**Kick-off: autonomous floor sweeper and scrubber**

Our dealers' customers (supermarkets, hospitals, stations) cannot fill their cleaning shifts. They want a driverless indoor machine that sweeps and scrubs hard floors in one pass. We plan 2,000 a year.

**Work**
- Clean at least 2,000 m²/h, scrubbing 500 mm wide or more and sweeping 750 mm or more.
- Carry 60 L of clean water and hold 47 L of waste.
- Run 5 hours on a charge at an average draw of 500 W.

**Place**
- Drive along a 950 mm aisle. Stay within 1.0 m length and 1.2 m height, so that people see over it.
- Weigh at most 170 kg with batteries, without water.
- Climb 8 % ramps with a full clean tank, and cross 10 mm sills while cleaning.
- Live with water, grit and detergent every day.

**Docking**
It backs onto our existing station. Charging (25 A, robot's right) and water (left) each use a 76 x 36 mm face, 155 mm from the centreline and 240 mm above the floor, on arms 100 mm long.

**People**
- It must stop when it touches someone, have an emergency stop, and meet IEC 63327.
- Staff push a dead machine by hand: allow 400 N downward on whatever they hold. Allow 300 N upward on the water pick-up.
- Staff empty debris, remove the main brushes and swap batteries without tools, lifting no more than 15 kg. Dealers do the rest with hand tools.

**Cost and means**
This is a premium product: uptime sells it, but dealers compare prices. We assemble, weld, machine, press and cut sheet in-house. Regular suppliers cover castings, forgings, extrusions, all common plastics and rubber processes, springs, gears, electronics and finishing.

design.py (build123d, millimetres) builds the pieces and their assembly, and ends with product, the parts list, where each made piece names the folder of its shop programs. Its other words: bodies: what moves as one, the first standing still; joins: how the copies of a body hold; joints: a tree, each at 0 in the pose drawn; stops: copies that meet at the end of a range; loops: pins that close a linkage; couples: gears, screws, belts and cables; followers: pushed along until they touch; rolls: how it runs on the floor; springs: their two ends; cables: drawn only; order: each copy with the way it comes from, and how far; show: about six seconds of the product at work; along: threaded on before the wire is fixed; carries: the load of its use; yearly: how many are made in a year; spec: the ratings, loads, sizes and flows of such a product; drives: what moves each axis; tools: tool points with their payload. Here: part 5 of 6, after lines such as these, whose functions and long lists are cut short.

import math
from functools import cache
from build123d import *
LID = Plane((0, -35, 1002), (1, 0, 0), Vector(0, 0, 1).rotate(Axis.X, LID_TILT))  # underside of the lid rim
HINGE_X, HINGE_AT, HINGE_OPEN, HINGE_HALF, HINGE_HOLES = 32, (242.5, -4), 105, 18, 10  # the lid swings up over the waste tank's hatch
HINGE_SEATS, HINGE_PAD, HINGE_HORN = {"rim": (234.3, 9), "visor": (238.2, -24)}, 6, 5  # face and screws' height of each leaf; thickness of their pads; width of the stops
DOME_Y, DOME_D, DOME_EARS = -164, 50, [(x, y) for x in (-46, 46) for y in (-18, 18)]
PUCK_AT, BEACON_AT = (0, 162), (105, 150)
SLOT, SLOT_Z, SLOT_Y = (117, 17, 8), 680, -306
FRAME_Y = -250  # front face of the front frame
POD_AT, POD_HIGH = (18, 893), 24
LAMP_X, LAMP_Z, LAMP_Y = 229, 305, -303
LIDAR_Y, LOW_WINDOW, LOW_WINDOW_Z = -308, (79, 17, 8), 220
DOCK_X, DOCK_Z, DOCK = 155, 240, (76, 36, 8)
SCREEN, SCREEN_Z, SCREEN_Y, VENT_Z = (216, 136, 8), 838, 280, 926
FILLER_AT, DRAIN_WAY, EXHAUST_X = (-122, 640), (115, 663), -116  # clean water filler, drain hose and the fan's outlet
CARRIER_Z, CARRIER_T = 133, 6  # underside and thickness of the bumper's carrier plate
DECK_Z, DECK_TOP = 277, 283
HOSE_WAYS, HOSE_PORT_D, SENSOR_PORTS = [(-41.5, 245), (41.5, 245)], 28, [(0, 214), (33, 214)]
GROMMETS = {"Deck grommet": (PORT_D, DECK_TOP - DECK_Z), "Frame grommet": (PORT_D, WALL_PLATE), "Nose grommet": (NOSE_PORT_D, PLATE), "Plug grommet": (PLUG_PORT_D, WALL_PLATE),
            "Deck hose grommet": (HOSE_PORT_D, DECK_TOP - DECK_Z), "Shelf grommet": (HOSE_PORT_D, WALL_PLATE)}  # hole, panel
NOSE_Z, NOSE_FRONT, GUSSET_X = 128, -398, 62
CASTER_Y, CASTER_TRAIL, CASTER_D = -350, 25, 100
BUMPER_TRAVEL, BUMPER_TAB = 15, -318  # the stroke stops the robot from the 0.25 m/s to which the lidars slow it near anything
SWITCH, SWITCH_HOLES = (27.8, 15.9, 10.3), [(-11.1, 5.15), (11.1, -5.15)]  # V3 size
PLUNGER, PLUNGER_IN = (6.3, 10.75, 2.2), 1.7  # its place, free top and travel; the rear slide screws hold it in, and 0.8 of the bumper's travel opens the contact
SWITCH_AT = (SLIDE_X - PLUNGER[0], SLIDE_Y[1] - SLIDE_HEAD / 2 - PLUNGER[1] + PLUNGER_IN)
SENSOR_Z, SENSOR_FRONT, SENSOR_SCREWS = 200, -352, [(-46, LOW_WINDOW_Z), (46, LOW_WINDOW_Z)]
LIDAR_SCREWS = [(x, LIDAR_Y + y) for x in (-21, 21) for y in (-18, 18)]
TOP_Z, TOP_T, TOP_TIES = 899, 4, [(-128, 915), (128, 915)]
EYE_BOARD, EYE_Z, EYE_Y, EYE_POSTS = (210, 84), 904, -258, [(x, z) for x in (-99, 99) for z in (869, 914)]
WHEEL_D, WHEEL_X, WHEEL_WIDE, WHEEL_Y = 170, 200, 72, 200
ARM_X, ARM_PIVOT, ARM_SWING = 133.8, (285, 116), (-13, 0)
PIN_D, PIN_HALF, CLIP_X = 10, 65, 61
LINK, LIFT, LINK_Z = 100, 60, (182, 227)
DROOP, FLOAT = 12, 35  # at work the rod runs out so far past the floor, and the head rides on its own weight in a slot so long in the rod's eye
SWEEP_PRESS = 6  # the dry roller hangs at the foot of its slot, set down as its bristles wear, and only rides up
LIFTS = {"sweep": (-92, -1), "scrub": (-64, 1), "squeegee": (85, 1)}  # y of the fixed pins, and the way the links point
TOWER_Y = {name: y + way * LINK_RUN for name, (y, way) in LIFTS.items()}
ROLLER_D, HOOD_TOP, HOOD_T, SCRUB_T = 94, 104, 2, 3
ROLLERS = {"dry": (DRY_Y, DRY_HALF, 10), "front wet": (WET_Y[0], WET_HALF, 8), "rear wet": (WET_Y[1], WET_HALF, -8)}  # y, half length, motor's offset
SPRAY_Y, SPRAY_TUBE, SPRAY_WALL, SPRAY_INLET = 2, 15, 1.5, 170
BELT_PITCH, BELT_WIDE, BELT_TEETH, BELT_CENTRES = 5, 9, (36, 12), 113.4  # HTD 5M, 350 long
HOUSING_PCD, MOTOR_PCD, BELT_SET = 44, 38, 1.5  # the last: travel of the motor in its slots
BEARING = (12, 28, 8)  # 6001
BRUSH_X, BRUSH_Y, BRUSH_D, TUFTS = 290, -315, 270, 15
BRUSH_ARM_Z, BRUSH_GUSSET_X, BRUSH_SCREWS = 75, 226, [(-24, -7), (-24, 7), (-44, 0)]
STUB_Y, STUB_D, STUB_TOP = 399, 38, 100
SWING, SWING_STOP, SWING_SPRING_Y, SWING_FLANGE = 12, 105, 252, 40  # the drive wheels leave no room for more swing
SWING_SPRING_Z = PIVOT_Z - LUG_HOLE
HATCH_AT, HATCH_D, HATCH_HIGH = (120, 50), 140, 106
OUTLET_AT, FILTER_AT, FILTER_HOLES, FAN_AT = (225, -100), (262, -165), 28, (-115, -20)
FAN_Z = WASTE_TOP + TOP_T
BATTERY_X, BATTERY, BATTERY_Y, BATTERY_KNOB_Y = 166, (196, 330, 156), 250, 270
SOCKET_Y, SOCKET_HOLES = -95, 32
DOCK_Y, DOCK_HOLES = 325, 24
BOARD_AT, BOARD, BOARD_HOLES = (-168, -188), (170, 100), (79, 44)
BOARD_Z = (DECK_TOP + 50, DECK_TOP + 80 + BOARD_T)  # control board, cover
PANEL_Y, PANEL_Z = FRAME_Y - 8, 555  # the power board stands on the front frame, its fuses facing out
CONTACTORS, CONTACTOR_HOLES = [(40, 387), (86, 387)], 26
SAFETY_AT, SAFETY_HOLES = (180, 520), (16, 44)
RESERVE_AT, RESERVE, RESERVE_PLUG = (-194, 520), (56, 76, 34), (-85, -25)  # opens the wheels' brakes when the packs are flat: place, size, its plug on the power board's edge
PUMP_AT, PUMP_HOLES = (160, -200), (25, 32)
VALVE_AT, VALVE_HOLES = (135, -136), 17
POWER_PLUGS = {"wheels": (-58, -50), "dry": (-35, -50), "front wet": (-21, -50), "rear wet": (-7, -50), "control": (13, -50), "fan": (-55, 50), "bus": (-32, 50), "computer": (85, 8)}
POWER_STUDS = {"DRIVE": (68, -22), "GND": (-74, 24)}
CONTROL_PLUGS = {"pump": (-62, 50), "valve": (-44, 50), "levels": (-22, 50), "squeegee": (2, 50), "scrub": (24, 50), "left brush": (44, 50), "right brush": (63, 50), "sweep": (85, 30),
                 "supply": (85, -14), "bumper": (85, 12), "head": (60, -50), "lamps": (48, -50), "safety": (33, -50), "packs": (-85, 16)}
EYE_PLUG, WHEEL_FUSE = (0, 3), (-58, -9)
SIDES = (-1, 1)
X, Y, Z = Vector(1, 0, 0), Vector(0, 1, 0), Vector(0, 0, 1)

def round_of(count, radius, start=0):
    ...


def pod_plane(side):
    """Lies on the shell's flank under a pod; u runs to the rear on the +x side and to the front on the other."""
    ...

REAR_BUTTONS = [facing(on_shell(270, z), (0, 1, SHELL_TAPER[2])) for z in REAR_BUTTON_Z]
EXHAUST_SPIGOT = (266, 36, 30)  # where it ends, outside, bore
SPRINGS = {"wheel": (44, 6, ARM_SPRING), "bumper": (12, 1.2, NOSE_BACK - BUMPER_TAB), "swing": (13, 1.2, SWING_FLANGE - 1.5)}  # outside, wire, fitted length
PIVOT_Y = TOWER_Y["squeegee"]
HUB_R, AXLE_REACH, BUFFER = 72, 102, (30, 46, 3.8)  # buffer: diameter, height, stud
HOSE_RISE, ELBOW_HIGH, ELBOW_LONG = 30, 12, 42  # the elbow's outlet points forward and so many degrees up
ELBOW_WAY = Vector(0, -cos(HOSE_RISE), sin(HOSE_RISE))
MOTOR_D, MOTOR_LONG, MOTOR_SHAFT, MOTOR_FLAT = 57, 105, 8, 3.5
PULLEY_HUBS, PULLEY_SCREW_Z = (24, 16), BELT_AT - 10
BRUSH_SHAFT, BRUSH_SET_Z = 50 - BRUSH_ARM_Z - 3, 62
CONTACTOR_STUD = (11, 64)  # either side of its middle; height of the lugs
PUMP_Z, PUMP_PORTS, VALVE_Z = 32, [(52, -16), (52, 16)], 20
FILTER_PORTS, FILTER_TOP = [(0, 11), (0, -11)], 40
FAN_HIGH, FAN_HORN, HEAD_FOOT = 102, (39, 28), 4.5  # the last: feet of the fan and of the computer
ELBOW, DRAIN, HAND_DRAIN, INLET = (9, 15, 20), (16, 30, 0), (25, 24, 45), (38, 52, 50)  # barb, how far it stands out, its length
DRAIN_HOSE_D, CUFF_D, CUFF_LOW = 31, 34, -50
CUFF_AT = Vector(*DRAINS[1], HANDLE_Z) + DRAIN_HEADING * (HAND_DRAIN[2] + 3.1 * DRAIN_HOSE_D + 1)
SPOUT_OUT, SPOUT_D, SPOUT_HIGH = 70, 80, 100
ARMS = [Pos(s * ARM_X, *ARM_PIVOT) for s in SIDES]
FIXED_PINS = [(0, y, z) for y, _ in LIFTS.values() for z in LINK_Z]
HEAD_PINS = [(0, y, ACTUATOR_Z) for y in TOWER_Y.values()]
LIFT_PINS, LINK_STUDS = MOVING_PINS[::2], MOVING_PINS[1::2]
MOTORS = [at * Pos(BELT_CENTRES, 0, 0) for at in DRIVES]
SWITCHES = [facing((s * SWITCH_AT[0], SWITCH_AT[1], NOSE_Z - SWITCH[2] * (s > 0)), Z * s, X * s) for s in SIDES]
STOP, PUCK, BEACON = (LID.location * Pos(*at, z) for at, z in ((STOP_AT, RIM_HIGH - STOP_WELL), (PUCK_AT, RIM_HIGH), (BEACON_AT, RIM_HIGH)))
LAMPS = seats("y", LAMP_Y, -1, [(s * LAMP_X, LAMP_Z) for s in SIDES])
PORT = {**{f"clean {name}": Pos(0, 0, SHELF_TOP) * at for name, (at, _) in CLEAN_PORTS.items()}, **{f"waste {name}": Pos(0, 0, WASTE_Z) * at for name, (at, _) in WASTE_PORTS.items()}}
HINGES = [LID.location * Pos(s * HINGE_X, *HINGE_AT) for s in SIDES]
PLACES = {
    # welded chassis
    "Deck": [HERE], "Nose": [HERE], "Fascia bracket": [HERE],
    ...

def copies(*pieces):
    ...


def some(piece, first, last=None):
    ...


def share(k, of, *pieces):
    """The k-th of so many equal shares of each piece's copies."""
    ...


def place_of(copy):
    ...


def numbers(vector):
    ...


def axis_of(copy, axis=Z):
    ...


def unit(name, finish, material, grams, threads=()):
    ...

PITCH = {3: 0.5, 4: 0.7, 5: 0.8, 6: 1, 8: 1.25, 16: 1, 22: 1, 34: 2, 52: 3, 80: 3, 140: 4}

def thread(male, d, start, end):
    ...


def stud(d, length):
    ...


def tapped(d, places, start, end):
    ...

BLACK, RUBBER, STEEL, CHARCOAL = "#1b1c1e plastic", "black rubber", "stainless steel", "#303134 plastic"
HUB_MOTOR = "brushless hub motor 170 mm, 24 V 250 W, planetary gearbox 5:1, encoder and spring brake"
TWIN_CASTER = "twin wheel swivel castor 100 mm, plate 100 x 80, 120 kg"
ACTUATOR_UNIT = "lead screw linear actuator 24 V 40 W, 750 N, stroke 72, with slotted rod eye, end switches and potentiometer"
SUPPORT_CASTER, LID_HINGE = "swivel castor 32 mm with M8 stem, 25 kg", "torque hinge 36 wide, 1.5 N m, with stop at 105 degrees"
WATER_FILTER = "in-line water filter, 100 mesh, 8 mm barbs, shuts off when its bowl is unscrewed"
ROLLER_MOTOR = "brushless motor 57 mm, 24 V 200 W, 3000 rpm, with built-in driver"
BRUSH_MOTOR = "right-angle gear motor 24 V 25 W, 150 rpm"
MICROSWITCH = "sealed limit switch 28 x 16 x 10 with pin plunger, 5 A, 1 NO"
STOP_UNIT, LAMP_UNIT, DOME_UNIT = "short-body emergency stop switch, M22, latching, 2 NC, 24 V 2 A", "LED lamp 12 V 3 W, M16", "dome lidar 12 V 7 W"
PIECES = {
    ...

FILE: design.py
    **{piece: unit(f"rubber grommet for a {hole} mm hole, {hole} x {hole - 4}, {panel} mm panel", RUBBER, "rubber", round(0.011 * hole * (panel + 3), 1)) for piece, (hole, panel) in GROMMETS.items()},
    "Shaft circlip": unit("stainless retaining ring for a 12 mm shaft, 1 thick", STEEL, "stainless steel", 0.5),
    "Shaft seal": unit("rotary shaft seal 16 x 22 x 4, nbr", RUBBER, "rubber", 1.5),
    "Pivot bush": unit("flanged plain bush 10 x 12 x 4, flange 18, plastic", "dark grey plastic", "filled pa6 with solid lubricant", 0.4),
    "Swing bush": unit("flanged plain bush 20 x 23 x 16.5, flange 30, plastic", "dark grey plastic", "filled pa6 with solid lubricant", 3),
    "Flap washer": unit("large washer 5.3 x 15 x 1", "blackened steel", "steel", 1.2),
    "Post washer": unit("large washer 8.4 x 30 x 2", STEEL, "stainless steel", 10),
    "Guide washer": unit("nylon washer 10.5 x 20 x 1", BLACK, "pa6", 0.3),
    "Slide washer": unit("PTFE washer 8.4 x 16 x 1", "white plastic", "ptfe", 0.3),
    "Slide screw": unit("shoulder screw 8 x 6, M6", "blackened steel", "steel", 9, stud(6, 8)), "Slide shim": unit("PTFE washer 8.2 x 13 x 0.5", "white plastic", "ptfe", 0.1),
    "Guide screw": unit("shoulder screw 10 x 16, M8, ISO 7379", "blackened steel", "steel", 24, stud(8, 13)),
    "Link screw": unit("shoulder screw 10 x 6, M8", "blackened steel", "steel", 19, stud(8, 15)),
    "Spray plug": unit("screw plug M8 with sealing ring", STEEL, "stainless steel", 4.5, stud(8, 6)),
    "Support stem": unit(SUPPORT_CASTER, STEEL, "stainless steel", 16, [thread(True, 8, (0, 0, 17), (0, 0, -4))]), "Support fork": unit(SUPPORT_CASTER, STEEL, "stainless steel", 36),
    "Support wheel": unit(SUPPORT_CASTER, BLACK, "polyurethane", 13), "Hose elbow": unit("push-on hose elbow 38 mm, 60 degrees", RUBBER, "rubber", 40),
    **{piece: unit(LID_HINGE, "black paint", "zinc", grams, [thread(False, 4, (x, y, z), (x, y + 4, z)) for x in (-HINGE_HOLES, HINGE_HOLES)])
       for piece, leaf, grams in (("Hinge base", "visor", 42), ("Hinge flap", "rim", 20)) for y, z in [[round(a - b, 1) for a, b in zip(HINGE_SEATS[leaf], HINGE_AT)]]},
    "Small knob": unit("star knob 32, M6x12 stud, DIN 6336", BLACK, "pa6, glass-filled, with steel stud", 15, stud(6, 12)),
    "Large knob": unit("star knob 40, M8x16 stud, DIN 6336", BLACK, "pa6, glass-filled, with steel stud", 29, stud(8, 16)),
    "Small panel nut": unit("panel nut M16x1", "brass", "brass", 4, tapped(16, [(0, 0)], 0, 3)),
    "Large panel nut": unit("panel nut M22x1", "brass", "brass", 6, tapped(22, [(0, 0)], 0, 3)),
    **{piece: unit(f"brass board pillar M3, {length} long, with stud", "brass", "brass", 0.2 * length, stud(3, 6) + tapped(3, [(0, 0)], length, length - 6))
       for piece, length in (("Short standoff", 8), ("Top standoff", 30), ("Long standoff", 50))},
    "Hub stator": unit(HUB_MOTOR, "steel", "steel", 2300), "Hub rotor": unit(HUB_MOTOR, "#26272a paint", "aluminium", 1700), "Tyre": unit(HUB_MOTOR, RUBBER, "polyurethane", 500),
    "Wheel buffer": unit("rubber bump stop 30 x 46, M4 stud cut short", RUBBER, "rubber", 32, stud(4, BUFFER[2])),
    "Caster plate": unit(TWIN_CASTER, "black paint", "steel", 430), "Caster fork": unit(TWIN_CASTER, "black paint", "steel", 600), "Caster wheel": unit(TWIN_CASTER, BLACK, "polyurethane", 190),
    "Guide roller": unit("bumper wheel 80 x 14, bore 10", CHARCOAL, "polyurethane", 75),
    "Actuator case": unit(ACTUATOR_UNIT, "aluminium", "aluminium", 720), "Actuator rod": unit(ACTUATOR_UNIT, "chrome", "steel", 130),
    "Roller motor": unit(ROLLER_MOTOR, "black paint", "aluminium", 1000, tapped(4, round_of(4, MOTOR_PCD / 2), 0, 8)), "Roller motor rotor": unit(ROLLER_MOTOR, "steel", "steel", 250),
    **{piece: unit(f"timing pulley HTD 5M, {teeth} teeth, 9 mm belt, bore {bore}", "aluminium", "aluminium 6061", grams, [thread(False, 4, (0, bore / 2, PULLEY_SCREW_Z), (0, hub / 2, PULLEY_SCREW_Z))])
       for piece, teeth, bore, hub, grams in zip(("Roller pulley", "Motor pulley"), BELT_TEETH, (BEARING[0], MOTOR_SHAFT), PULLEY_HUBS, (86, 10))},
    "Belt": {**unit("timing belt round-tooth 5 mm, 9 wide, endless, 350 long, 70 teeth", RUBBER, "rubber", 10.7), "flexible": True},
    "Dry roller": unit("sweeping roller brush 94 x 480", "#141416 plastic", "polypropylene", 750),
    "Wet roller": unit("scrubbing roller brush 94 x 550", "#5fa3c4 plastic", "polypropylene", 1050),
    "Brush motor": unit(BRUSH_MOTOR, "black paint", "aluminium", 420, tapped(4, BRUSH_SCREWS, 0, 7)), "Brush motor shaft": unit(BRUSH_MOTOR, "steel", "steel", 40),
    "Side brush": unit("side brush 270, 15 tufts, bore 8", "#141416 plastic", "pa6", 85, [thread(False, 4, (0, 4, BRUSH_SET_Z), (0, 14, BRUSH_SET_Z))]),
    "Spray barb": unit("weld-on hose nipple for 8 mm hose", STEEL, "stainless steel", 5),
    "Bumper switch": unit(MICROSWITCH, BLACK, "pbt", 6.1), "Switch plunger": unit(MICROSWITCH, "red plastic", "pbt", 0.1),
    "Chest camera": unit("stereo depth camera 5 V 2.5 W, baseline 60", "#0c0c0e plastic", "aluminium", 110),
    "Low camera": unit("stereo depth camera 5 V 2 W, baseline 48", "#0c0c0e plastic", "aluminium", 60),
    "Pod camera": unit("stereo depth camera module 5 V 1.5 W, baseline 18", "#0c0c0e plastic", "aluminium", 25),
    "Plane lidar": unit("plane lidar 12 V 3 W", "#0c0c12 plastic", "pc", 190, tapped(3, [(x, y - LIDAR_Y) for x, y in LIDAR_SCREWS], 0, 7)),
    "Dome lidar": unit(DOME_UNIT, BLACK, "aluminium", 225), "Lidar dome": unit(DOME_UNIT, "#0b1550 plastic", "pc", 40),
    "Stop button": unit(STOP_UNIT, BLACK, "pa6", 30, stud(22, 16)), "Stop button head": unit(STOP_UNIT, "#e8323c plastic", "pa6", 8),
    "Antenna": unit("puck antenna, LTE and WLAN, M16", CHARCOAL, "abs", 40, stud(16, 14)),
    "Beacon": unit("LED beacon 12 V 3 W, amber, M22", "#ff9314 plastic", "pc", 70, stud(22, 16)),
    "Lamp": unit(LAMP_UNIT, "#77787c paint", "aluminium", 18, stud(16, 16)), "Lamp lens": unit(LAMP_UNIT, "white plastic", "pc", 1),
    "Power button": unit("latching push switch 16 mm, 24 V 2 A", STEEL, "stainless steel", 18, stud(16, 16)),
    "Release button": unit("momentary push switch 16 mm, 24 V 2 A", STEEL, "stainless steel", 18, stud(16, 16)),
    "Contactor": unit("sealed DC contactor 150 A, coil 24 V 5 W with suppressor, mirror contact", BLACK, "pa6", 190),
    "Safety relay": unit("two-channel emergency stop relay 24 V, with monitored reset and feedback loop", "#e6c21e plastic", "pc", 150),
    "Reserve battery": unit("LiFePO4 reserve battery 25.6 V 0.5 Ah with protection board", "#3a3c40 plastic", "abs", 210),
    "Pack combiner": unit("dual battery ideal diode module 2 x 100 A, with 2 x 30 A charge input", "black paint", "aluminium", 380),
    "Water filter": unit(WATER_FILTER, BLACK, "pp", 42, [thread(True, 34, (0, 0, -20), (0, 0, -7))]), "Filter bowl": unit(WATER_FILTER, "clear", "pc", 28, tapped(34, [(0, 0)], -8, -20)),
    "Touchscreen": unit("touchscreen 10 inch, 12 V 6 W", "#0c0c0e plastic", "glass", 620),
    "Computer": unit("embedded navigation computer 12 V 25 W", "black paint", "aluminium", 700),
    "Wheel driver": unit("two-axis servo driver 24 V, 2 x 40 A peak, with braking resistor, brake outputs, brake release and forward inhibit inputs", "black paint", "aluminium", 450),
    "Battery": unit("LiFePO4 battery pack 25.6 V 50 Ah with protection board, thermistor, 100 A fuse and charge gauge on CAN", "#3a3c40 plastic", "abs", 12000),
    "Battery socket": unit("blind-mate battery socket, 2 poles of 100 A and a CAN insert", BLACK, "pa6", 90),
    "Dock contacts": unit("charging contact block 30 V 30 A", BLACK, "pa6", 210, tapped(5, [(s * DOCK_HOLES, 0) for s in SIDES], 0, -12)),
    "Dock ports": unit("twin self-sealing docking coupler for water", BLACK, "acetal", 180, tapped(5, [(s * DOCK_HOLES, 0) for s in SIDES], 0, -12)),
    "Pump": unit("diaphragm pump 24 V 20 W, 2 L/min", BLACK, "pp", 600),
    "Water valve": unit("solenoid valve 24 V 5 W, normally closed, 8 mm barbs", BLACK, "pa6", 90),
    "Suction fan": unit("brushless bypass suction fan 24 V 300 W, 12 kPa, with built-in driver", "aluminium", "aluminium", 1400),
    "Float valve": unit("float shut-off cage, snap-in, for an 80 mm hole", "white plastic", "pp", 70),
    "Tank neck": unit("spin-weld tank neck 52 x 3", "white plastic", "hdpe", 19, [thread(True, 52, (0, 0, 20), (0, 0, 4))]),
    "Filler spout": unit("angled filler spout, swivel nut 52 x 3, mouth 80 x 3", BLACK, "pp", 85, [*tapped(52, [(0, 0)], 6, 20), thread(True, SPOUT_D, (0, -SPOUT_HIGH, SPOUT_OUT), (0, 16 - SPOUT_HIGH, SPOUT_OUT))]),
    **{piece: unit(f"screw cap {d} x {PITCH[d]} with gasket", BLACK, "pp", grams, tapped(d, [(0, 0)], top - 14, top))
       for piece, d, top, grams in (("Filler cap", SPOUT_D, SPOUT_HIGH, 34), ("Hatch cap", HATCH_D, HATCH_HIGH, 78), ("Drain cap", CUFF_D, 24, 11))},
    "Hatch collar": unit("spin-weld inspection collar 140 x 4", "white plastic", "hdpe", 235, [thread(True, HATCH_D, (0, 0, HATCH_HIGH), (0, 0, HATCH_HIGH - 16))]),
    "Drain cuff": unit("drain hose end for 25 mm hose, with clip for a 16 mm bar", BLACK, "pp", 32, [thread(True, CUFF_D, (0, 0, 24), (0, 0, 9))]),
    "Debris basket": unit("push-on debris basket for a 38 mm inlet", "white plastic", "pp", 24), "Demister": unit("open-cell foam filter sleeve 72 x 92 x 68", "#3b78b5 plastic", "foam", 5),
    "Drain nipple": unit("spin-weld nipple for 16 mm hose", "white plastic", "hdpe", 5),
    "Tank elbow": unit("spin-weld elbow for 9 mm hose", "white plastic", "hdpe", 3), "Drain elbow": unit("spin-weld elbow for 25 mm hose", "white plastic", "hdpe", 20),
    "Fill valve": unit("spin-weld float fill valve for 9 mm hose", "white plastic", "hdpe", 9), "Suction inlet": unit("spin-weld inlet elbow with baffle, for 38 mm hose", "white plastic", "hdpe", 72),
    "Fan boss": unit("spin-weld blind boss with M5 brass insert", "white plastic", "hdpe", 4, tapped(5, [(0, 0)], TOP_T, TOP_T - 8.5)),
    "Strainer": unit("spin-weld outlet strainer for 8 mm hose", "white plastic", "hdpe", 4), "Level switch": unit("spin-weld float level switch 24 V", "white plastic", "hdpe", 14),
}

HAND = ("right", "left")  # the robot's own, at -x and +x


def pins(first, last):
    return some("Pivot pin", first, last) + some("Pin clip", 2 * first - 1, 2 * last)


def lift_tower(k):
    return share(k, 3, "Lift tower", "Link screw", "Link nut", "Rod spacer") + pins(7 + k, 7 + k)


def drive_train(k):
    """What a roller's drive adds to its module."""
    return [*share(k, 3, "Bearing housing", "Housing screw", "Shaft seal", "Roller motor", "Motor screw", "Belt", "Belt cover", "Belt cover screw", "Idler stub", "Stub screw"),
            *some("Bearing outer ring", 2 * k + 1, 2 * k + 2), *some("Bearing inner ring", 7 + k)]


BRUSH_ROLLERS = copies("Dry roller", "Wet roller")
BODIES = {
    "frame": ["Deck-1"],
    **{f"{hand} arm": share(k, 2, "Wheel arm", "Hub stator", "Axle clamp", "Axle screw") + some("Wheel buffer", k + 1) + some("Pivot bush", 25 + 2 * k, 26 + 2 * k) for k, hand in enumerate(HAND)},
    **{f"{hand} wheel": share(k, 2, "Hub rotor", "Tyre") for k, hand in enumerate(HAND)},
    "caster": ["Caster fork-1"],
    **{f"{hand} caster wheel": share(k, 2, "Caster wheel") for k, hand in enumerate(HAND)},
    "bumper": copies("Bumper carrier", "Bumper trim", "Bumper cover", "Bumper edge", "Bumper screw", "Slide screw", "Slide washer", "Slide shim") + some("Bumper spigot", 1, 2),
    **{f"{hand} plunger": share(k, 2, "Switch plunger") for k, hand in enumerate(HAND)},
    **{f"{lift} {level} link": some("Lift link", 2 * k + n + 1) + some("Pivot bush", 8 * k + 4 * n + 1, 8 * k + 4 * n + 4) for k, lift in enumerate(LIFTS) for n, level in enumerate(("lower", "upper"))},
    **{f"{lift} actuator": share(k, 3, "Actuator case") for k, lift in enumerate(LIFTS)},
    **{f"{lift} rod": share(k, 3, "Actuator rod") for k, lift in enumerate(LIFTS)},
    "sweep module": [*copies("Sweep hood", "Bin housing", "Sweep drive plate", "Sweep end frame", "Sweep idler plate", "Left brush arm", "Right brush arm", "Front bin", "Brush motor", "Brush motor screw",
                             "Arm gusset", "Sweep skirt", "Debris flap", "Flap washer", "Flap nut", "Flap screw"), *lift_tower(0), *share(0, 3, "Small knob", "Large clinch nut"),
                     *some("Idler dowel", 1, 2), *drive_train(0)],
    "scrub module": [*copies("Scrub hood", "Scrub drive plate", "Scrub end frame", "Scrub idler plate", "Spray bar", "Spray barb", "Spray plug", "Rear bin", "Bin magnet", "Bin nut", "Bin handle", "Grip screw",
                             "Grip nut"), *some("Lug", 13, 14), *lift_tower(1), *share(1, 3, "Small knob", "Large clinch nut"), *some("Idler dowel", 3, 4), *drive_train(1), *drive_train(2)],
    "squeegee module": [*copies("Pivot plate", "Swing post", "Post washer", "Post screw", "Spring stud"), "Lug-15", *lift_tower(2)],
    "squeegee": copies("Squeegee bracket", "Swing hub", "Swing bush", "Swing spigot", "Squeegee beam", "Front blade", "Rear blade", "Front strap", "Rear strap", "Strap screw", "Large knob",
                       "Guide washer", "Guide screw", "Support stem", "Support nut", "Hose elbow"),
    "support": ["Support fork-1"], "support wheel": ["Support wheel-1"],
    "lid": copies("Lid", "Lid rim", "Lid screw", "Hinge flap", "Dome lidar", "Lidar dome", "Stop button", "Stop button head", "Antenna", "Beacon", "Large panel nut") + ["Small panel nut-3"] + some("Hinge screw", 5, 8),
    **{f"{hand} guide": share(k, 2, "Guide roller") for k, hand in enumerate(HAND)},
    **{f"{roller} roller": [BRUSH_ROLLERS[k], *share(k, 3, "Drive shaft", "Shaft circlip", "Drive pin", "Roller pulley", "Roller set screw"), *some("Bearing inner ring", 2 * k + 1, 2 * k + 2),
                            *some("Bearing outer ring", 7 + k)] for k, roller in enumerate(ROLLERS)},
    **{f"{roller} rotor": share(k, 3, "Roller motor rotor", "Motor pulley", "Motor set screw") for k, roller in enumerate(ROLLERS)},
    **{f"{hand} brush": share(k, 2, "Brush motor shaft", "Side brush", "Brush set screw") for k, hand in enumerate(HAND)},
}


def joined(kind, firsts, seconds):
    """Joins each of firsts to the one of seconds that its share belongs to."""
    return [[copy, seconds[n * len(seconds) // len(firsts)], kind] for n, copy in enumerate(firsts)]


CLEAN_FITTINGS = ["Tank neck-1", "Tank elbow-1", "Fill valve-1", "Level switch-1", "Strainer-1"]
WASTE_FITTINGS = ["Hatch collar-1", "Drain elbow-1", "Drain nipple-1", "Level switch-2", "Suction inlet-1", *copies("Fan boss")]
JOINS = [
    *joined("weld", copies("Nose", "Nose brace", "Battery rail", "Fascia bracket", "Spine wall", "Bay side", "Link hanger", "Squeegee hanger", "Wheel hanger", "Skirt strap")
            + some("Lug", 1, 4) + some("Lug", 9, 10), ["Deck-1"]),
    *joined("weld", copies("Nose gusset", "Nose brace"), ["Nose-1"]), *joined("weld", copies("Wheel hanger"), copies("Spring seat")),
    *joined("weld", some("Lug", 5, 6) + some("Lug", 11, 12), ["Shelf-1"]), *joined("weld", some("Lug", 7, 8), ["Front frame-1"]), ["Head bracket-1", "Top plate-1", "weld"],
    *joined("weld", copies("Bin housing", "Sweep drive plate", "Sweep end frame") + ["Lift tower-1"], ["Sweep hood-1"]),
    *joined("weld", copies("Sweep drive plate", "Left brush arm", "Right brush arm", "Arm gusset"), ["Bin housing-1"]), *joined("weld", copies("Arm gusset"), copies("Right brush arm", "Left brush arm")),
    *joined("weld", copies("Scrub drive plate", "Scrub end frame", "Spray bar") + ["Lift tower-2"] + some("Lug", 13, 14), ["Scrub hood-1"]),
    *joined("weld", copies("Scrub drive plate", "Scrub end frame", "Spray barb"), ["Spray bar-1"]),
    *joined("weld", ["Lift tower-3", "Swing post-1", "Lug-15"], ["Pivot plate-1"]), ["Swing hub-1", "Squeegee bracket-1", "weld"], ["Spring stud-1", "Lug-15", "weld"],
    *joined("weld", CLEAN_FITTINGS, ["Clean tank-1"]), *joined("weld", WASTE_FITTINGS, ["Waste tank-1"]),
    *joined("press", some("Pivot bush", 1, 24), copies("Lift link")), *joined("press", some("Pivot bush", 25, 28), copies("Wheel arm")), *joined("press", copies("Swing bush"), ["Swing hub-1"]),
    *joined("press", some("Bearing outer ring", 1, 6), copies("Bearing housing")), *joined("press", some("Bearing inner ring", 1, 6), copies("Drive shaft")),
    *joined("press", some("Bearing outer ring", 7, 9), BRUSH_ROLLERS), *joined("press", copies("Shaft seal"), copies("Bearing housing")), *joined("press", copies("Drive pin"), copies("Drive shaft")),
    *joined("press", copies("Idler dowel"), copies("Sweep end frame", "Scrub end frame")),
    *joined("press", copies("Large clinch nut"), copies("Sweep end frame", "Scrub end frame", "Shelf")), *joined("press", copies("Small clinch nut"), copies("Shelf", "Top plate")),
    *joined("press", copies("Lug nut"), some("Lug", 1, 8)), *joined("press", copies("Nose nut"), ["Nose-1"]), *joined("press", copies("Bay nut"), copies("Bay side")),
    *joined("press", copies("Flap nut"), copies("Right brush arm", "Left brush arm")), *joined("press", copies("Camera nut"), ["Sensor bracket-1"]),
    *joined("press", copies("Neck nut"), ["Front frame-1", "Front frame-1", "Head bracket-1"]),
    *joined("snap", copies("Pin clip"), copies("Pivot pin")), *joined("snap", copies("Shaft circlip"), copies("Drive shaft")), ["Sweep skirt-1", "Sweep hood-1", "clamp"],
    *joined("press", copies("Contactor nut"), ["Front frame-1"]), ["Column nut-1", "Shelf-1", "press"], ["Drain cuff-1", "Handle-1", "snap"],
    ["Debris basket-1", "Suction inlet-1", "press"], ["Demister-1", "Float valve-1", "press"], ["Hose elbow-1", "Squeegee beam-1", "press"],
    ["Lid-1", "Lid rim-1", "glue"], ["Bumper edge-1", "Bumper trim-1", "glue"], ["Fan gasket-1", "Suction fan-1", "glue"],
    *joined("glue", copies("Pod camera"), copies("Right pod", "Left pod")), *joined("glue", copies("Door magnet"), ["Battery door-1"]),
    *joined("magnet", copies("Door magnet", "Bin magnet"), some("Lug", 9, 14)), ["Front bin-1", "Bin housing-1", "rests"], ["Float valve-1", "Waste tank-1", "snap"],
    *joined("snap", copies("Deck grommet", "Deck hose grommet"), ["Deck-1"]), *joined("snap", copies("Nose grommet"), ["Nose-1"]),
    *joined("snap", copies("Frame grommet", "Plug grommet"), ["Front frame-1"]), *joined("snap", copies("Shelf grommet"), ["Shelf-1"]),
]


def joint(name, kind, on, moves, at, axis, span=None, **more):
    return {"name": name, "type": kind, "on": on, "moves": moves, "at": numbers(at), "axis": numbers(axis), **({"range": list(span)} if span else {}), **more}


def spin(name, on, copy, axis):
    return joint(name, "hinge", on, name, place_of(copy).position, axis)


def lift_joints(k, lift):
    lower, upper = FIXED_PINS[2 * k:2 * k + 2]
    return [joint(f"{lift} lower link", "hinge", "frame", f"{lift} lower link", lower, X), joint(f"{lift} upper link", "hinge", "frame", f"{lift} upper link", upper, X),
            joint(f"{lift} actuator", "hinge", "frame", f"{lift} actuator", HEAD_PINS[k], X),
            joint(f"{lift} lift", "slide", f"{lift} actuator", f"{lift} rod", LIFT_PINS[k], Z, (-SWEEP_PRESS if lift == "sweep" else -DROOP, LIFT)),
            joint(f"{lift} float", "turn-slide", f"{lift} rod", f"{lift} module", LIFT_PINS[k], Z, (0, FLOAT), about=numbers(X))]


MODULE_OF = dict(zip(ROLLERS, ("sweep module", "scrub module", "scrub module")))
JOINTS = [
    *[joint(f"{hand} arm", "hinge", "frame", f"{hand} arm", ARMS[k].position, X, ARM_SWING) for k, hand in enumerate(HAND)],
    *[spin(f"{hand} wheel", f"{hand} arm", f"Tyre-{k + 1}", X) for k, hand in enumerate(HAND)],
    spin("caster", "frame", "Caster fork-1", Z),
    *[spin(f"{hand} caster wheel", "caster", f"Caster wheel-{k + 1}", X) for k, hand in enumerate(HAND)],
    joint("bumper", "slide", "frame", "bumper", (0, CASTER_Y, CARRIER_Z), Y, (0, BUMPER_TRAVEL)),  # it can also skew by a degree
    *[joint(f"{hand} plunger", "slide", "frame", f"{hand} plunger", (SWITCHES[k] * Pos(PLUNGER[0], PLUNGER[1] - PLUNGER_IN, SWITCH[2] / 2)).position, Y, (round(PLUNGER_IN - PLUNGER[2], 1), PLUNGER_IN))
      for k, hand in enumerate(HAND)],
    *[one for k, lift in enumerate(LIFTS) for one in lift_joints(k, lift)],
    *[spin(f"{roller} roller", MODULE_OF[roller], f"Drive shaft-{k + 1}", X) for k, roller in enumerate(ROLLERS)],
    *[spin(f"{roller} rotor", MODULE_OF[roller], f"Roller motor-{k + 1}", X) for k, roller in enumerate(ROLLERS)],
    *[spin(f"{hand} brush", "sweep module", f"Brush motor-{k + 1}", Z) for k, hand in enumerate(HAND)],
    joint("squeegee swing", "hinge", "squeegee module", "squeegee", (0, PIVOT_Y, SWING_SPRING_Z), Z, (-SWING, SWING)),
    *[spin(f"{hand} guide", "squeegee", f"Guide roller-{k + 1}", Z) for k, hand in enumerate(HAND)],
    spin("support", "squeegee", "Support fork-1", Z), spin("support wheel", "support", "Support wheel-1", X),
    joint("lid", "hinge", "frame", "lid", HINGES[0].position, -X, (0, HINGE_OPEN), holds_by=["Hinge flap-1", "Hinge base-1"]),
]


def spring(copy, first, second, kind):
    at = place_of(copy)
    return {"copy": copy, "from": [first, numbers(at.position)], "to": [second, numbers((at * Pos(0, 0, SPRINGS[kind][2])).position)]}


def drive(name, by, rated, peak, speed, brake=False):
    return {"joint": name, "by": by, "rated": rated, "peak": peak, "speed": speed, "brake": brake}


def cable(d, *way, finish=RUBBER):
    """A cable led round corners at three diameters; a body's name holds for the points that follow it."""
    body, points = "frame", []
    for item in way:
        if isinstance(item, str):
            body = item
        else:
            points.append((body, Vector(item)))
    runs = [(b - a).normalized() for (_, a), (_, b) in zip(points, points[1:])]
    through = [(*points[0], runs[0])]
    for (body, at), before, after in zip(points[1:], runs, runs[1:]):
        back = 3.1 * d * math.tan(math.radians(before.get_angle(after) / 2))
        through += [(body, at - before * back, before), (body, at + after * back, after)]
    through.append((*points[-1], runs[-1]))
    return {"d": d, "finish": finish, "through": [[body, numbers(at), numbers(run)] for body, at, run in through]}


def lead(at, out=0):
    """The point so far out along a part's own z."""
    return (at * Pos(0, 0, out)).position


POWER_Y, CONTROL_Z, LOW_WAY, HEAD_WAY, HOSE = PANEL_Y - 8, BOARD_Z[0] + 5, 304, 960, "white plastic"
STUD_Y = FRAME_Y - CONTACTOR_STUD[1]
LID_FOLD, LID_FOLD_Z = (10, 100), (925, 952, 979)  # the slack that the open lid draws out of its leads: ends of the fold along y, heights of its legs
STOP_LOOP_X, STOP_LOOP, STOP_LOOP_Z = -30, (0, 70), (912, 975)  # the same for the stop button's lead, which hangs in a loop beside the fan


def plug(at, up, out, aside):
    """The way out of a connector on a board's edge, whose y lies along up: its mouth, and a point so far out."""
    x, y = at
    way = X * math.copysign(1, x) if abs(x) == BOARD[0] / 2 else up * math.copysign(1, y)
    mouth = X * x + up * y + way.cross(X.cross(up)) * aside
    return mouth - way, mouth + way * out


def power(name, out, aside=0):
    return [Vector(0, POWER_Y, PANEL_Z) + at for at in plug(POWER_PLUGS[name], Z, out, aside)]


def control(name, out, aside=0):
    return [Vector(*BOARD_AT, CONTROL_Z) + at for at in plug(CONTROL_PLUGS[name], Y, out, aside)]


def on_panel(net, dx=0, dz=0):
    """A point by one of the power board's two studs."""
    return POWER_STUDS[net][0] + dx, POWER_Y - 2, PANEL_Z + POWER_STUDS[net][1] + dz


def on_contactor(k, side, dx=0, dz=0):
    return CONTACTORS[k][0] + side * CONTACTOR_STUD[0] + dx, STUD_Y, CONTACTORS[k][1] + dz


def in_lid(x, y, z):
    return LID.from_local_coords((x, y, z))


def under_tray(x):
    """From the computer past the hatch, through a fold of slack and up through the tray's slot."""
    (front, rear), (low, middle, high) = LID_FOLD, LID_FOLD_Z
    fold = [(x - 40, y, z) for y, z in ((-40, low), (rear, low), (rear, middle), (front, middle), (front, high))]
    return (x, -62, low), (x, -45, low), *fold, (x - 70, rear, high), "lid", in_lid(x - 70, 140, 21)


def stop_loop():
    (front, rear), (low, high) = STOP_LOOP, STOP_LOOP_Z
    return [(STOP_LOOP_X, y, z) for y, z in ((front, high), (front, low), (rear, low), (rear, high))]


def riser(x):
    """Up the dry channel before the front frame, and over its shoulder into the head."""
    return (x, -275, 480), (x, -259, 800), (x, -259, HEAD_WAY)


def brush_lead(s):
    return "sweep module", (s * 150, -225, 150), (s * 150, BRUSH_Y, 150), (s * 150, BRUSH_Y, 96.5), (s * (BRUSH_X - 122), BRUSH_Y, 96.5)


def pod_lead(s):
    hole = pod_plane(s)
    return (s * 250, POD_AT[0], 925), hole.origin - hole.z_dir * 12, hole.origin + hole.z_dir * 12, hole.from_local_coords((-s * 26, 4, 12))


def barb_end(at, sizes):
    return (at * Pos(0, -sizes[2], sizes[1])).position


VENT_ELBOW, DOCK_ELBOW, DRAIN_ELBOW, SUCTION_ELBOW = (barb_end(PLACES[piece][0], sizes) for piece, sizes in (("Tank elbow", ELBOW), ("Fill valve", ELBOW), ("Drain elbow", HAND_DRAIN), ("Suction inlet", INLET)))
DRAIN_END, HOSE_END = lead(PORT["waste drain"], DRAIN[1]), Vector(0, STUB_Y, STUB_TOP + ELBOW_HIGH) + ELBOW_WAY * ELBOW_LONG
FILTER_IN, FILTER_OUT = (Vector(*FILTER_AT, DECK_TOP + FILTER_TOP) + Vector(*at) for at in FILTER_PORTS)
EXHAUST = Vector(FAN_AT[0] + FAN_HORN[0], FAN_AT[1] + 85, FAN_Z + FAN_HORN[1])

# Rails. Two packs of 25.6 V, 50 Ah, each with its own 100 A fuse, feed the bus through the ideal diodes of the combiner (10 mm2); the dock charges them through it at 25 A (6 mm2).
#   The packs report charge, current and temperature over CAN, and the control board reads the dock's voltage.
#   Drive rail, 25.6 V, 62 A with every motor at its rating, 110 A for seconds: from the bus through two 150 A contactors in series to the power board's studs (16 mm2), and there through a fuse to each plug:
#     wheel driver (two hub motors with their encoders and brakes): 40 A, three pins a pole, 6 mm2;
#     three roller motors and the fan (each with its driver built in, set over CAN and held to 12 A): 15 A each, a 23 A pin a pole, 2.5 mm2;
#     control board, with seven bridges that limit their current (three lift actuators, two brush motors, pump, valve): 7.5 A, 0.75 mm2.
#   12 V, 5 A, from the bus through a 7.5 A fuse and a converter on the power board: computer, with lidars, cameras, screen, eye board and beacon on its ports.
#   The power button starts it, the safety relay, and the control board's own 12 V, 1 A (lamps, gate drivers) and 3.3 V.
#   Stop: both contacts of the stop button run in a lead of their own to the safety relay, which feeds each contactor's coil from one channel and reads their mirror contacts.
#     It closes again only on a reset, given on the screen. The first contactor then charges the rail through 10 ohms, and the control board closes the second when it reads the rail full.
#   Bumper: its two switches, held closed at rest, feed the wheel driver's forward inhibit and an input of the control board. A touch brakes the wheels and bars forward travel, and the robot backs off.
#   The release button feeds the wheels' brakes from the reserve battery while it is held, so that the robot can be pushed with its drives cut or its packs flat.
#     The power board charges that battery from the bus, and the control board checks its voltage under load at every start.
#   Level switches and lift potentiometers are inputs of the control board.
CABLES = [
    cable(14, (-BATTERY_X, -148, LOW_WAY), (-BATTERY_X, SOCKET_Y - 11, LOW_WAY)),
    cable(14, (-142, -165, 312), (-85, -165, 318), (-45, -100, 328), (40, -98, 326), (BATTERY_X - 24, -98, 324)),
    cable(11, (-238, -170, 311), (-285, -170, 311), (-285, 195, 311), (-285, 195, DOCK_Z), (-DOCK_X, 275, DOCK_Z), (-DOCK_X, DOCK_Y - 10, DOCK_Z)),
    cable(4, *control("packs", 16), (-269, -190, 305), (-238, -190, 305)),
    cable(9, (-146, -212, LOW_WAY), (-146, -290, LOW_WAY), (-70, -310, 335), on_contactor(0, -1, 0, -45), on_contactor(0, -1, 0, -3)),
    cable(9, on_contactor(0, 1, 3), on_contactor(1, -1, -3)),
    cable(9, on_contactor(1, 1, 0, 3), on_contactor(1, 1, 0, 60), on_panel("DRIVE", 0, -36), on_panel("DRIVE", 0, -3)),
    cable(9, (-155, -212, LOW_WAY), (-155, -297, LOW_WAY), (-155, -297, 470), on_panel("GND", -36), on_panel("GND", -3)),
    cable(7, on_contactor(0, -1, 0, 3), on_contactor(0, -1, 0, 50), (25, -288, 500), (25, -288, 650), *power("bus", 45)[::-1]),
    cable(3, (RESERVE_PLUG[0] + 1, POWER_Y, PANEL_Z + RESERVE_PLUG[1]), (RESERVE_AT[0] + RESERVE[0] / 2, POWER_Y, PANEL_Z + RESERVE_PLUG[1])),
    *[cable(4, (x, y, SAFETY_AT[1] - 38), (x, y, z), *way) for x, y, z, way in ((166, -289, 436, [(CONTACTORS[0][0], -289, 436), (CONTACTORS[0][0], -289, CONTACTORS[0][1] + 21)]),
                                                                           (176, -289, CONTACTORS[1][1], [(CONTACTORS[1][0] + 21, -289, CONTACTORS[1][1])]))],
    cable(5, *control("safety", 42), (0, -281, 320), (190, -281, 326), (190, -281, SAFETY_AT[1] - 38)),
    cable(5, (175, -268, SAFETY_AT[1] + 38), (175, -268, 600), (141, -263, 720), *riser(141)[1:], (135, -200, 975), (10, -70, 975), *stop_loop(), "lid", lead(STOP, -62), lead(STOP, -34)),
    cable(12, *power("wheels", 26), (-50, -300, 430), (-22, -292, 375), (-22, -292, LOW_WAY), (-22, -130, LOW_WAY)),
    *[cable(7, (s * 34, -14, 299), (s * 40, 212, 299), (s * 40, 212, 255), (s * 66, 207, 215), f"{hand} arm", (s * 66, WHEEL_Y, WHEEL_D / 2), (s * (WHEEL_X - AXLE_REACH), WHEEL_Y, WHEEL_D / 2))
      for s, hand in zip(SIDES, HAND)],
    *[cable(7, *power(roller, 40 + 8 * k), (u - 115, -283, 385), (u - 115, -283, LOW_WAY + v), (u - 110, v - 120, LOW_WAY + v), (u - 110, v - 120, 250), MODULE_OF[roller], lead(MOTORS[k], MOTOR_LONG + 50),
            lead(MOTORS[k], MOTOR_LONG)) for k, (roller, (u, v)) in enumerate(zip(ROLLERS, round_of(3, 4.5, 210)))],
    cable(7, *power("control", 40), (-45, -277, 400), (-45, -277, CONTROL_Z), *control("supply", 38)[::-1]),
    cable(4, *control("right brush", 18), (-78, -120, CONTROL_Z), (-78, -120, 262), *brush_lead(-1)),
    cable(4, *control("left brush", 14), (-100, -124, 348), (84, -124, 348), (84, -124, 262), *brush_lead(1)),
    cable(5, control("sweep", 0)[0], "sweep actuator", (-17, -158, CONTROL_Z)),
    *[cable(5, *control(lift, out), (x, out - 138, CONTROL_Z + up), (x, y, CONTROL_Z + up), f"{lift} actuator", (-17, y, CONTROL_Z + up))
      for lift, out, x, y, up in (("scrub", 23, -36, TOWER_Y["scrub"] + 31, 0), ("squeegee", 30, -44, TOWER_Y["squeegee"] - 31, 14))],
    cable(4, *control("valve", 16), (-190, -122, 362), (VALVE_AT[0], -122, 362), (VALVE_AT[0], VALVE_AT[1], DECK_TOP + 62)),
    cable(4, *control("pump", 14), (-210, -128, 368), (72, -128, 368), (72, PUMP_AT[1], DECK_TOP + PUMP_Z), (PUMP_AT[0] - 62, PUMP_AT[1], DECK_TOP + PUMP_Z)),

    *[cable(3, *control("levels", 20, aside), (-170, -116, 384 + aside), (x, -116, 384 + aside), (x, y, 384 + aside), (x, y, end.Z), (end.X, side, end.Z), end)
      for aside, x, y, side, end in ((-4.8, -36, 251, 225, lead(PORT["clean level"], 12)), (-1.6, -47, 251, 238, lead(PORT["waste level"], 12)),
                                     (1.6, -40, 254, 285, lead(REAR_BUTTONS[0], -26)), (4.8, -43, 254, 276, lead(REAR_BUTTONS[1], -26)))],
    *[cable(3, *control("bumper", 48, 2 * s), (2 * s - 35, -225, CONTROL_Z), (2 * s - 35, -225, 255), (s * 85, -245, 214), (s * 85, -298, 214), (s * 85, -298, 113), (s * 124, -325, 116),
            (s * 124, SWITCH_AT[1], NOSE_Z - SWITCH[2] / 2), (s * (SWITCH_AT[0] + SWITCH[0] / 2 + 8), SWITCH_AT[1], NOSE_Z - SWITCH[2] / 2)) for s in SIDES],
    *[cable(3, control("lamps", 0, 2 * s)[0], (2 * s - 120, -266, CONTROL_Z), (s * LAMP_X, -262, LAMP_Z), lead(at, -24)) for s, at in zip(SIDES, LAMPS)],
    cable(7, *power("fan", 40), (-138, -264, 730), *riser(-138)[1:], (-130, -150, HEAD_WAY), (FAN_AT[0] - 4, FAN_AT[1] - 44, 975)),
    cable(5, *power("computer", 35), (120, -264, 700), *riser(120)[1:], (100, -205, HEAD_WAY), (100, -185, 925), (100, -158, 925)),
    cable(5, *control("head", 34), *riser(-116), (-105, -222, HEAD_WAY), (10, -145, 930), (46, -145, 925)),
    cable(4, (58, -290, SLOT_Z), (115, -285, SLOT_Z), *riser(115)[1:], (115, -205, HEAD_WAY), (115, -185, 925), (115, -158, 925)),
    *[cable(4, (x, y, z), (x, -235, z), (out, -225, 262), (out, -225, 338), (out, -268, 338), (up, -268, 338), *riser(up), (up, -205, HEAD_WAY), (up, -185, 925), (up, -158, 925))
      for (x, z), y, out, up in zip(SENSOR_PORTS, (LIDAR_Y + 27, SENSOR_FRONT), (31, 39), (126, 132))],
    cable(4, (0, EYE_Y, EYE_Z + EYE_PLUG[1]), (0, -215, EYE_Z + EYE_PLUG[1]), (70, -200, 925), (70, -158, 925)),
    cable(4, *under_tray(60), in_lid(-10, DOME_Y + 30, 21)),
    cable(4, *under_tray(66)[:-1], lead(PUCK, -45), lead(PUCK, -14)),
    cable(4, *under_tray(72), in_lid(BEACON_AT[0] - 40, BEACON_AT[1], 23), in_lid(BEACON_AT[0] - 11, BEACON_AT[1], 23)),
    cable(4, (174, -80, 925), (215, -80, 925), (215, 0, 920), *pod_lead(1)),
    cable(4, (46, -75, 935), (10, -75, 935), (10, 20, 940), (-20, 110, 956), (-150, 110, 956), (-215, 60, 925), *pod_lead(-1)),
    cable(5, (52, -62, 914), (38, 0, 914), (38, 130, 914), (70, 200, 925), (70, 284, 925), (70, 284, SCREEN_Z + SCREEN[1] / 2)),
    # Hoses: water from the tank through filter, pump and valve to the spray bar, the dock's filling and draining, the hand drain, the clean tank's vent, exhaust and suction.
    cable(8, lead(PORT["clean outlet"], 20), (*OUTLET_AT, 395), FILTER_IN + Z * 45, FILTER_IN, finish=HOSE),
    cable(8, FILTER_OUT, FILTER_OUT + Z * 62, (212, -184, 385), (212, -184, DECK_TOP + PUMP_Z + 42), finish=HOSE),
    cable(8, (212, -216, DECK_TOP + PUMP_Z + 42), (212, -216, 386), (190, VALVE_AT[1], 386), (190, VALVE_AT[1], DECK_TOP + VALVE_Z), (VALVE_AT[0] + 26, VALVE_AT[1], DECK_TOP + VALVE_Z), finish=HOSE),
    cable(8, (VALVE_AT[0] - 26, VALVE_AT[1], DECK_TOP + VALVE_Z), (78, -134, DECK_TOP + VALVE_Z), (78, -134, 255), "scrub module", (SPRAY_INLET, SPRAY_Y, 170), (SPRAY_INLET, SPRAY_Y, HOOD_TOP - SCRUB_T + 20), finish=HOSE),
    cable(9, (DOCK_X - 18, DOCK_Y - 26, DOCK_Z), (DOCK_X - 18, 270, DOCK_Z), (25, 266, DOCK_Z), (-42, 241, 236), (-42, 241, DOCK_ELBOW.Z - 110), DOCK_ELBOW - Z * 45, DOCK_ELBOW, finish=HOSE),
    cable(16, (DOCK_X + 18, DOCK_Y - 26, DOCK_Z), (DOCK_X + 18, 249, DOCK_Z), (*HOSE_WAYS[1], 215), (*HOSE_WAYS[1], 470), (80, 240, 540), DRAIN_END - Z * 44, DRAIN_END, finish=HOSE),
    cable(DRAIN_HOSE_D, DRAIN_ELBOW, (CUFF_AT.X, CUFF_AT.Y, DRAIN_ELBOW.Z), CUFF_AT + Z * CUFF_LOW),
    cable(9, VENT_ELBOW, VENT_ELBOW + Z * 110, finish=HOSE),
    cable(41, EXHAUST, EXHAUST + Y * 40, (EXHAUST_X, EXHAUST_SPIGOT[0] - 40, VENT_Z), (EXHAUST_X, EXHAUST_SPIGOT[0], VENT_Z)),
    cable(44, SUCTION_ELBOW, (0, 248, 450), (0, 290, 330), "squeegee", HOSE_END + ELBOW_WAY * 84, HOSE_END),
]


def put(group, way=Z, travel=150, **more):
    return [{"put": group if isinstance(group, list) else [group], "from": numbers(way), "travel": travel, **more}]


def one_by_one(group, way=Z, travel=150):
    return [step for copy in group for step in put(copy, way, travel)]


def led(copy, *path):
    return [{"put": [copy], "path": [numbers(move) for move in path]}]


def fit(group, travel=40, axis=Z):
    """Each copy comes along an axis of its own; those that share a way share a step."""
    ways = {}
    for copy in group:
        ways.setdefault(tuple(numbers(axis_of(copy, axis))), []).append(copy)
    return [step for way, alike in ways.items() for step in put(alike, way, travel)]


def first(*group):
    return [{"put": list(group)}]


def aside(name, *steps):
    return [{"group": name, "steps": [step for some_steps in steps for step in some_steps]}]


def nutted(piece, nuts):
    """A piece that gets its clinch nuts on the bench."""
    return aside(f"{piece} with nuts", first(piece), fit(nuts, 12))


def lugs(low, high, way):
    return [step for n in range(low, high + 1) for step in nutted(f"Lug-{n}", [f"Lug nut-{n}"]) + put(f"@Lug-{n} with nuts", way)]


def pinned(low, high, way=X):
    return put(some("Pivot pin", low, high), way, 2 * PIN_HALF + 2) + fit(some("Pin clip", 2 * low - 1, 2 * high), 16, X)


def bearing(n, way):
    return put([f"Bearing outer ring-{n}", f"Bearing inner ring-{n}"], way, 45)


def roller_drive(k):
    name = f"spindle {k + 1}"
    return [*aside(name, first(f"Bearing housing-{k + 1}"), put(f"Shaft seal-{k + 1}", X, 30), bearing(2 * k + 2, -X), bearing(2 * k + 1, -X), put(f"Drive shaft-{k + 1}", X, 70),
                   put(f"Shaft circlip-{k + 1}", -X, 40), fit(share(k, 3, "Drive pin"), 30)),
            *put("@" + name, X, 600), *fit(share(k, 3, "Housing screw")), *put(share(k, 3, "Roller motor", "Roller motor rotor"), X, 60), *fit(share(k, 3, "Motor screw")),
            *put(share(k, 3, "Roller pulley", "Motor pulley"), -X, 40), *fit(share(k, 3, "Roller set screw", "Motor set screw"), 12),
            {"put": [f"Belt-{k + 1}"], "in_place": "wound"},  # the endless belt slides on together with its pulleys
            *aside(f"roller {k + 1}", first(BRUSH_ROLLERS[k]), bearing(7 + k, X)), *put(f"@roller {k + 1}", X, 600)]


def closed_up(module, k, low, high):
    """The belt covers and the idler plate of a module with rollers low to high."""
    name = f"{module} idler"
    return [*put(some("Belt cover", low, high), -X, 40), *fit(some("Belt cover screw", 2 * low - 1, 2 * high)), *fit(share(k, 2, "Idler dowel")),
            *aside(name, first(f"{module} idler plate-1"), fit(some("Idler stub", low, high)), fit(some("Stub screw", low, high))), *put("@" + name, X, 40), *fit(some("Small knob", 2 * k + 1, 2 * k + 2))]


def link(n):
    return aside(f"link {n}", first(f"Lift link-{n}"), fit(some("Pivot bush", 4 * n - 3, 4 * n), 12)) + put(f"@link {n}", -Z, 130) + pinned(n, n)


def hung(k, lift):
    """Module and actuator of a lift; the middle one's pin and screws are led round the skirt's straps."""
    way = Y * LIFTS[lift][1]
    past = [way * 60] * (lift == "scrub")
    low_pin = led(f"Pivot pin-{7 + k}", X * (2 * PIN_HALF + 2), *past)
    screws = [step for copy in share(k, 3, "Link screw") for step in led(copy, axis_of(copy) * 30, *past)]
    nuts = [step for copy in share(k, 3, "Link nut") for step in led(copy, axis_of(copy) * 18, way * 22, *[X * 130, *past] * (lift != "squeegee"))]
    return [*put(f"@{lift} module", -Z, 250), *put(share(k, 3, "Actuator case", "Actuator rod"), Z, 270), *put(share(k, 3, "Head spacer"), Z, 40),
            *pinned(10 + k, 10 + k), *put(share(k, 3, "Rod spacer"), Y * LIFTS[lift][1], 25), *low_pin, *fit(some("Pin clip", 13 + 2 * k, 14 + 2 * k), 16, X), *screws, *nuts]


def wheel_unit(k):
    name = f"{HAND[k]} wheel unit"
    return [*aside(name, first(f"Wheel arm-{k + 1}"), fit(some("Pivot bush", 25 + 2 * k, 26 + 2 * k), 12), fit(some("Wheel buffer", k + 1)), put(share(k, 2, "Hub stator", "Hub rotor", "Tyre"), -Z, 120),
                   put(f"Axle clamp-{k + 1}", -Z, 40), fit(share(k, 2, "Axle screw")), put(f"Wheel spring-{k + 1}")), *put("@" + name, -Z, 200), *pinned(13 + 2 * k, 14 + 2 * k, X * -SIDES[k])]


ORDER = [
    *first("Deck-1"), *nutted("Nose-1", copies("Nose nut")), *put("@Nose-1 with nuts", -Z), *one_by_one(copies("Nose brace", "Link hanger", "Squeegee hanger", "Wheel hanger", "Spring seat", "Skirt strap"), -Z),
    *lugs(1, 4, -Z),
    *put(copies("Nose gusset"), -Y), *[step for k in (0, 1) for step in nutted(f"Bay side-{k + 1}", share(k, 2, "Bay nut")) + put(f"@Bay side-{k + 1} with nuts")],
    *put(copies("Spine wall", "Battery rail", "Fascia bracket") + some("Lug", 9, 10)), *fit(some("Wheel buffer", 3, 4)), *fit(copies("Deck grommet", "Deck hose grommet", "Nose grommet"), 10),
    *aside("sweep module", first("Sweep hood-1"), put("Sweep drive plate-1", -X), nutted("Sweep end frame-1", share(0, 3, "Large clinch nut")), put("@Sweep end frame-1 with nuts", X),
           put("Bin housing-1", -Y), put("Lift tower-1"), *[nutted(arm, share(k, 2, "Flap nut")) + put(f"@{arm} with nuts", -Y) for k, arm in enumerate(copies("Right brush arm", "Left brush arm"))],
           put(copies("Arm gusset")), put("Sweep skirt-1", -Z, 30), roller_drive(0), closed_up("Sweep", 0, 1, 1),
           put(share(0, 2, "Brush motor", "Brush motor shaft")), put(share(1, 2, "Brush motor", "Brush motor shaft")),
           fit(copies("Brush motor screw")), *[fit(copies(piece)) for piece in ("Debris flap", "Flap washer", "Flap screw")], put(copies("Side brush"), -Z, 60), fit(copies("Brush set screw"), 12)),
    *aside("scrub module", first("Scrub hood-1"), put("Spray bar-1", -Z), put("Scrub drive plate-1", -X), nutted("Scrub end frame-1", share(1, 3, "Large clinch nut")), put("@Scrub end frame-1 with nuts", X),
           put("Lift tower-2"), put(some("Lug", 13, 14), Y), fit(["Spray barb-1", "Spray plug-1"]), roller_drive(1), roller_drive(2), closed_up("Scrub", 1, 2, 3)),
    *aside("squeegee module", first("Pivot plate-1"), put("Lift tower-3"), put(["Swing post-1", "Lug-15"], -Z), fit(["Spring stud-1"]), fit(copies("Swing spring")),
           aside("fork", first("Squeegee bracket-1"), put("Swing hub-1"), fit(copies("Swing bush")), put(copies("Support stem", "Support fork", "Support wheel"), -Z, 40), fit(["Support nut-1"])),
           put("@fork", -Z, 60), fit(["Post washer-1"]), fit(["Post screw-1"]), fit(copies("Swing spigot"))),
    *put("Wheel driver-1", Z, 180), *fit(some("Unit screw", 1, 4)),
    *[step for n in range(6, 0, -1) for step in link(n)], *[step for k, lift in enumerate(LIFTS) for step in hung(k, lift)],
    *aside("rear bin", first("Rear bin-1"), fit(copies("Bin magnet")), fit(copies("Bin nut")), fit(["Bin handle-1"]), fit(copies("Grip screw"), 15), fit(copies("Grip nut"), 15)), *put("@rear bin", -Z, 90),
    *wheel_unit(0), *wheel_unit(1),
    *put(copies("Caster plate", "Caster fork", "Caster wheel"), -Z), *fit(copies("Caster screw"), 25), *fit(copies("Caster nut"), 20),
    *aside("low sensors", first("Sensor bracket-1"), fit(copies("Camera nut"), 12), put("Plane lidar-1"), fit(copies("Lidar screw")), put("Low camera-1", -Y), fit(some("Sensor screw", 1, 2))),
    *put("@low sensors", -Y), *fit(some("Sensor screw", 3, 4), 15),
    *fit(some("Bumper spigot", 3, 4)), *put(copies("Bumper spring"), -Y), *put(copies("Slide washer"), Z, 10),
    *put("Lower cover-1", -Y, 500), *fit(copies("Nose screw"), 120), *fit(some("Seam screw", 13, 16)),
    *aside("bumper", first("Bumper carrier-1"), fit(some("Bumper spigot", 1, 2)), put("Bumper trim-1"), put("Bumper cover-1"), fit(copies("Bumper screw")), put("Bumper edge-1", -Z)),
    *put("@bumper", -Y, 250), *put(copies("Slide shim"), -Z, 10), *fit(copies("Slide screw")),
    *[step for k in (0, 1) for step in put(share(k, 2, "Bumper switch", "Switch plunger"), -Z, 60)], *fit(copies("Switch screw")),
    *aside("fascia", first("Fascia-1"), put(share(0, 2, "Lamp", "Lamp lens"), -Y, 70), put(share(1, 2, "Lamp", "Lamp lens"), -Y, 70), fit(some("Small panel nut", 1, 2))),
    *put("@fascia", -Y, 200), *fit(some("Shell screw", 5, 6)),
    *put("Pack combiner-1"), *fit(some("Unit screw", 13, 16)), *fit(copies("Long standoff")), *put("Control board-1"), *fit(copies("Top standoff")), *put("Board cover-1"), *fit(some("Board screw", 1, 4)),
    *put(copies("Pump", "Water valve", "Battery socket")), *put(copies("Water filter", "Filter bowl")), *fit(some("Unit screw", 5, 12)),
    *put(copies("Dock contacts", "Dock ports"), Y), *fit(copies("Socket screw", "Dock screw")),
    *aside("shelf", first("Shelf-1"), fit(some("Large clinch nut", 5, 6) + some("Small clinch nut", 1, 2) + ["Column nut-1"]), lugs(5, 6, Z), put(some("Lug", 11, 12), -Z), fit(copies("Shelf grommet"))),
    *put("@shelf"), *fit(copies("Shelf screw")),
    *aside("front frame", first("Front frame-1"), fit(some("Neck nut", 1, 2) + copies("Contactor nut")), lugs(7, 8, -Y), fit(copies("Contactor")), fit(copies("Contactor screw"), 80)),
    *led("@front frame", -Y * 4, Z * 200),
    *fit(copies("Deck screw"), 200), *fit(some("Frame screw", 1, 2)), *fit(copies("Frame grommet", "Plug grommet"), 8), *fit(copies("Loom clamp")), *fit(some("Board screw", 9, 12)),
    *fit(["Safety relay-1", "Reserve battery-1"] + some("Short standoff", 1, 4), 20), *fit(copies("Relay screw"), 15), *put("Power board-1", -Y, 100), *fit(some("Board screw", 13, 16), 12),
    *aside("clean tank", first("Clean tank-1"), fit(CLEAN_FITTINGS, 70)), *led("@clean tank", Z * 32, Y * 600),
    *aside("waste tank", first("Waste tank-1"), fit(WASTE_FITTINGS, 70)), *led("@waste tank", Z * 12, Y * 600),
    *put("Tank clamp-1"), *fit(copies("Tie rod"), 480), *fit(["Tie rod nut-3"]), *fit(copies("Plate post"), 480),
    *aside("top plate", first("Top plate-1"), fit(some("Small clinch nut", 3, 4)), nutted("Head bracket-1", ["Neck nut-3"]), put("@Head bracket-1 with nuts")),
    *put("@top plate"), *fit(some("Frame screw", 3, 4)), *fit(some("Tie rod nut", 1, 2)),
    *put("Right strap-1", -X), *put("Left strap-1", X), *fit(copies("Strap foot screw", "Strap top screw"), 20),
    *fit(some("Short standoff", 5, 8), 12), *put("Eye board-1", -Y, 100), *fit(some("Board screw", 5, 8), 12),
    *aside("front", first("Front shell-1"), put("Camera bezel-1", Y), put("Chest camera-1", Y), fit(some("Shell screw", 1, 4)),
           *[aside(pod, first(f"{pod}-1"), fit(share(k, 2, "Pod camera"))) + put("@" + pod, axis_of(f"{pod}-1"), 40) for k, pod in enumerate(("Right pod", "Left pod"))], fit(copies("Pod screw"))),
    *put("@front", -Y, 450), *fit(some("Cover screw", 7, 8) + some("Seam screw", 1, 6)),
    *aside("rear", first("Rear shell-1"), put("Touchscreen-1", -Y), fit(some("Shell screw", 7, 10) + copies("Power button", "Release button")), fit(some("Small panel nut", 4, 5))),
    *put("@rear", Y, 400), *fit(some("Cover screw", 5, 6) + copies("Handle sleeve") + some("Seam screw", 7, 12), 60), *put("Handle-1", Y),
    *[step for copy in copies("Handle screw") for step in led(copy, -Y * 125, Z * 150)],
    *fit(["Filler spout-1"]), *fit(["Filler cap-1"]), *put("Drain cuff-1", Z, 40), *fit(["Drain cap-1"]),
    *put("Float valve-1"), *aside("fan", first("Suction fan-1"), put("Fan gasket-1", -Z, 20)), *put("@fan"), *put("Computer-1"), *fit(copies("Fan screw", "Computer screw")),
    *led("Demister-1", -Z * 70, Y * 85, X * 235, -Y * 15, Z * 300), *led("Debris basket-1", axis_of("Debris basket-1") * -57, Vector(117, -32, 0), Z * 220), *fit(["Hatch cap-1"]),
    *put("Rear skirt-1", Y, 400), *fit(some("Cover screw", 1, 4) + some("Seam screw", 17, 20), 60),
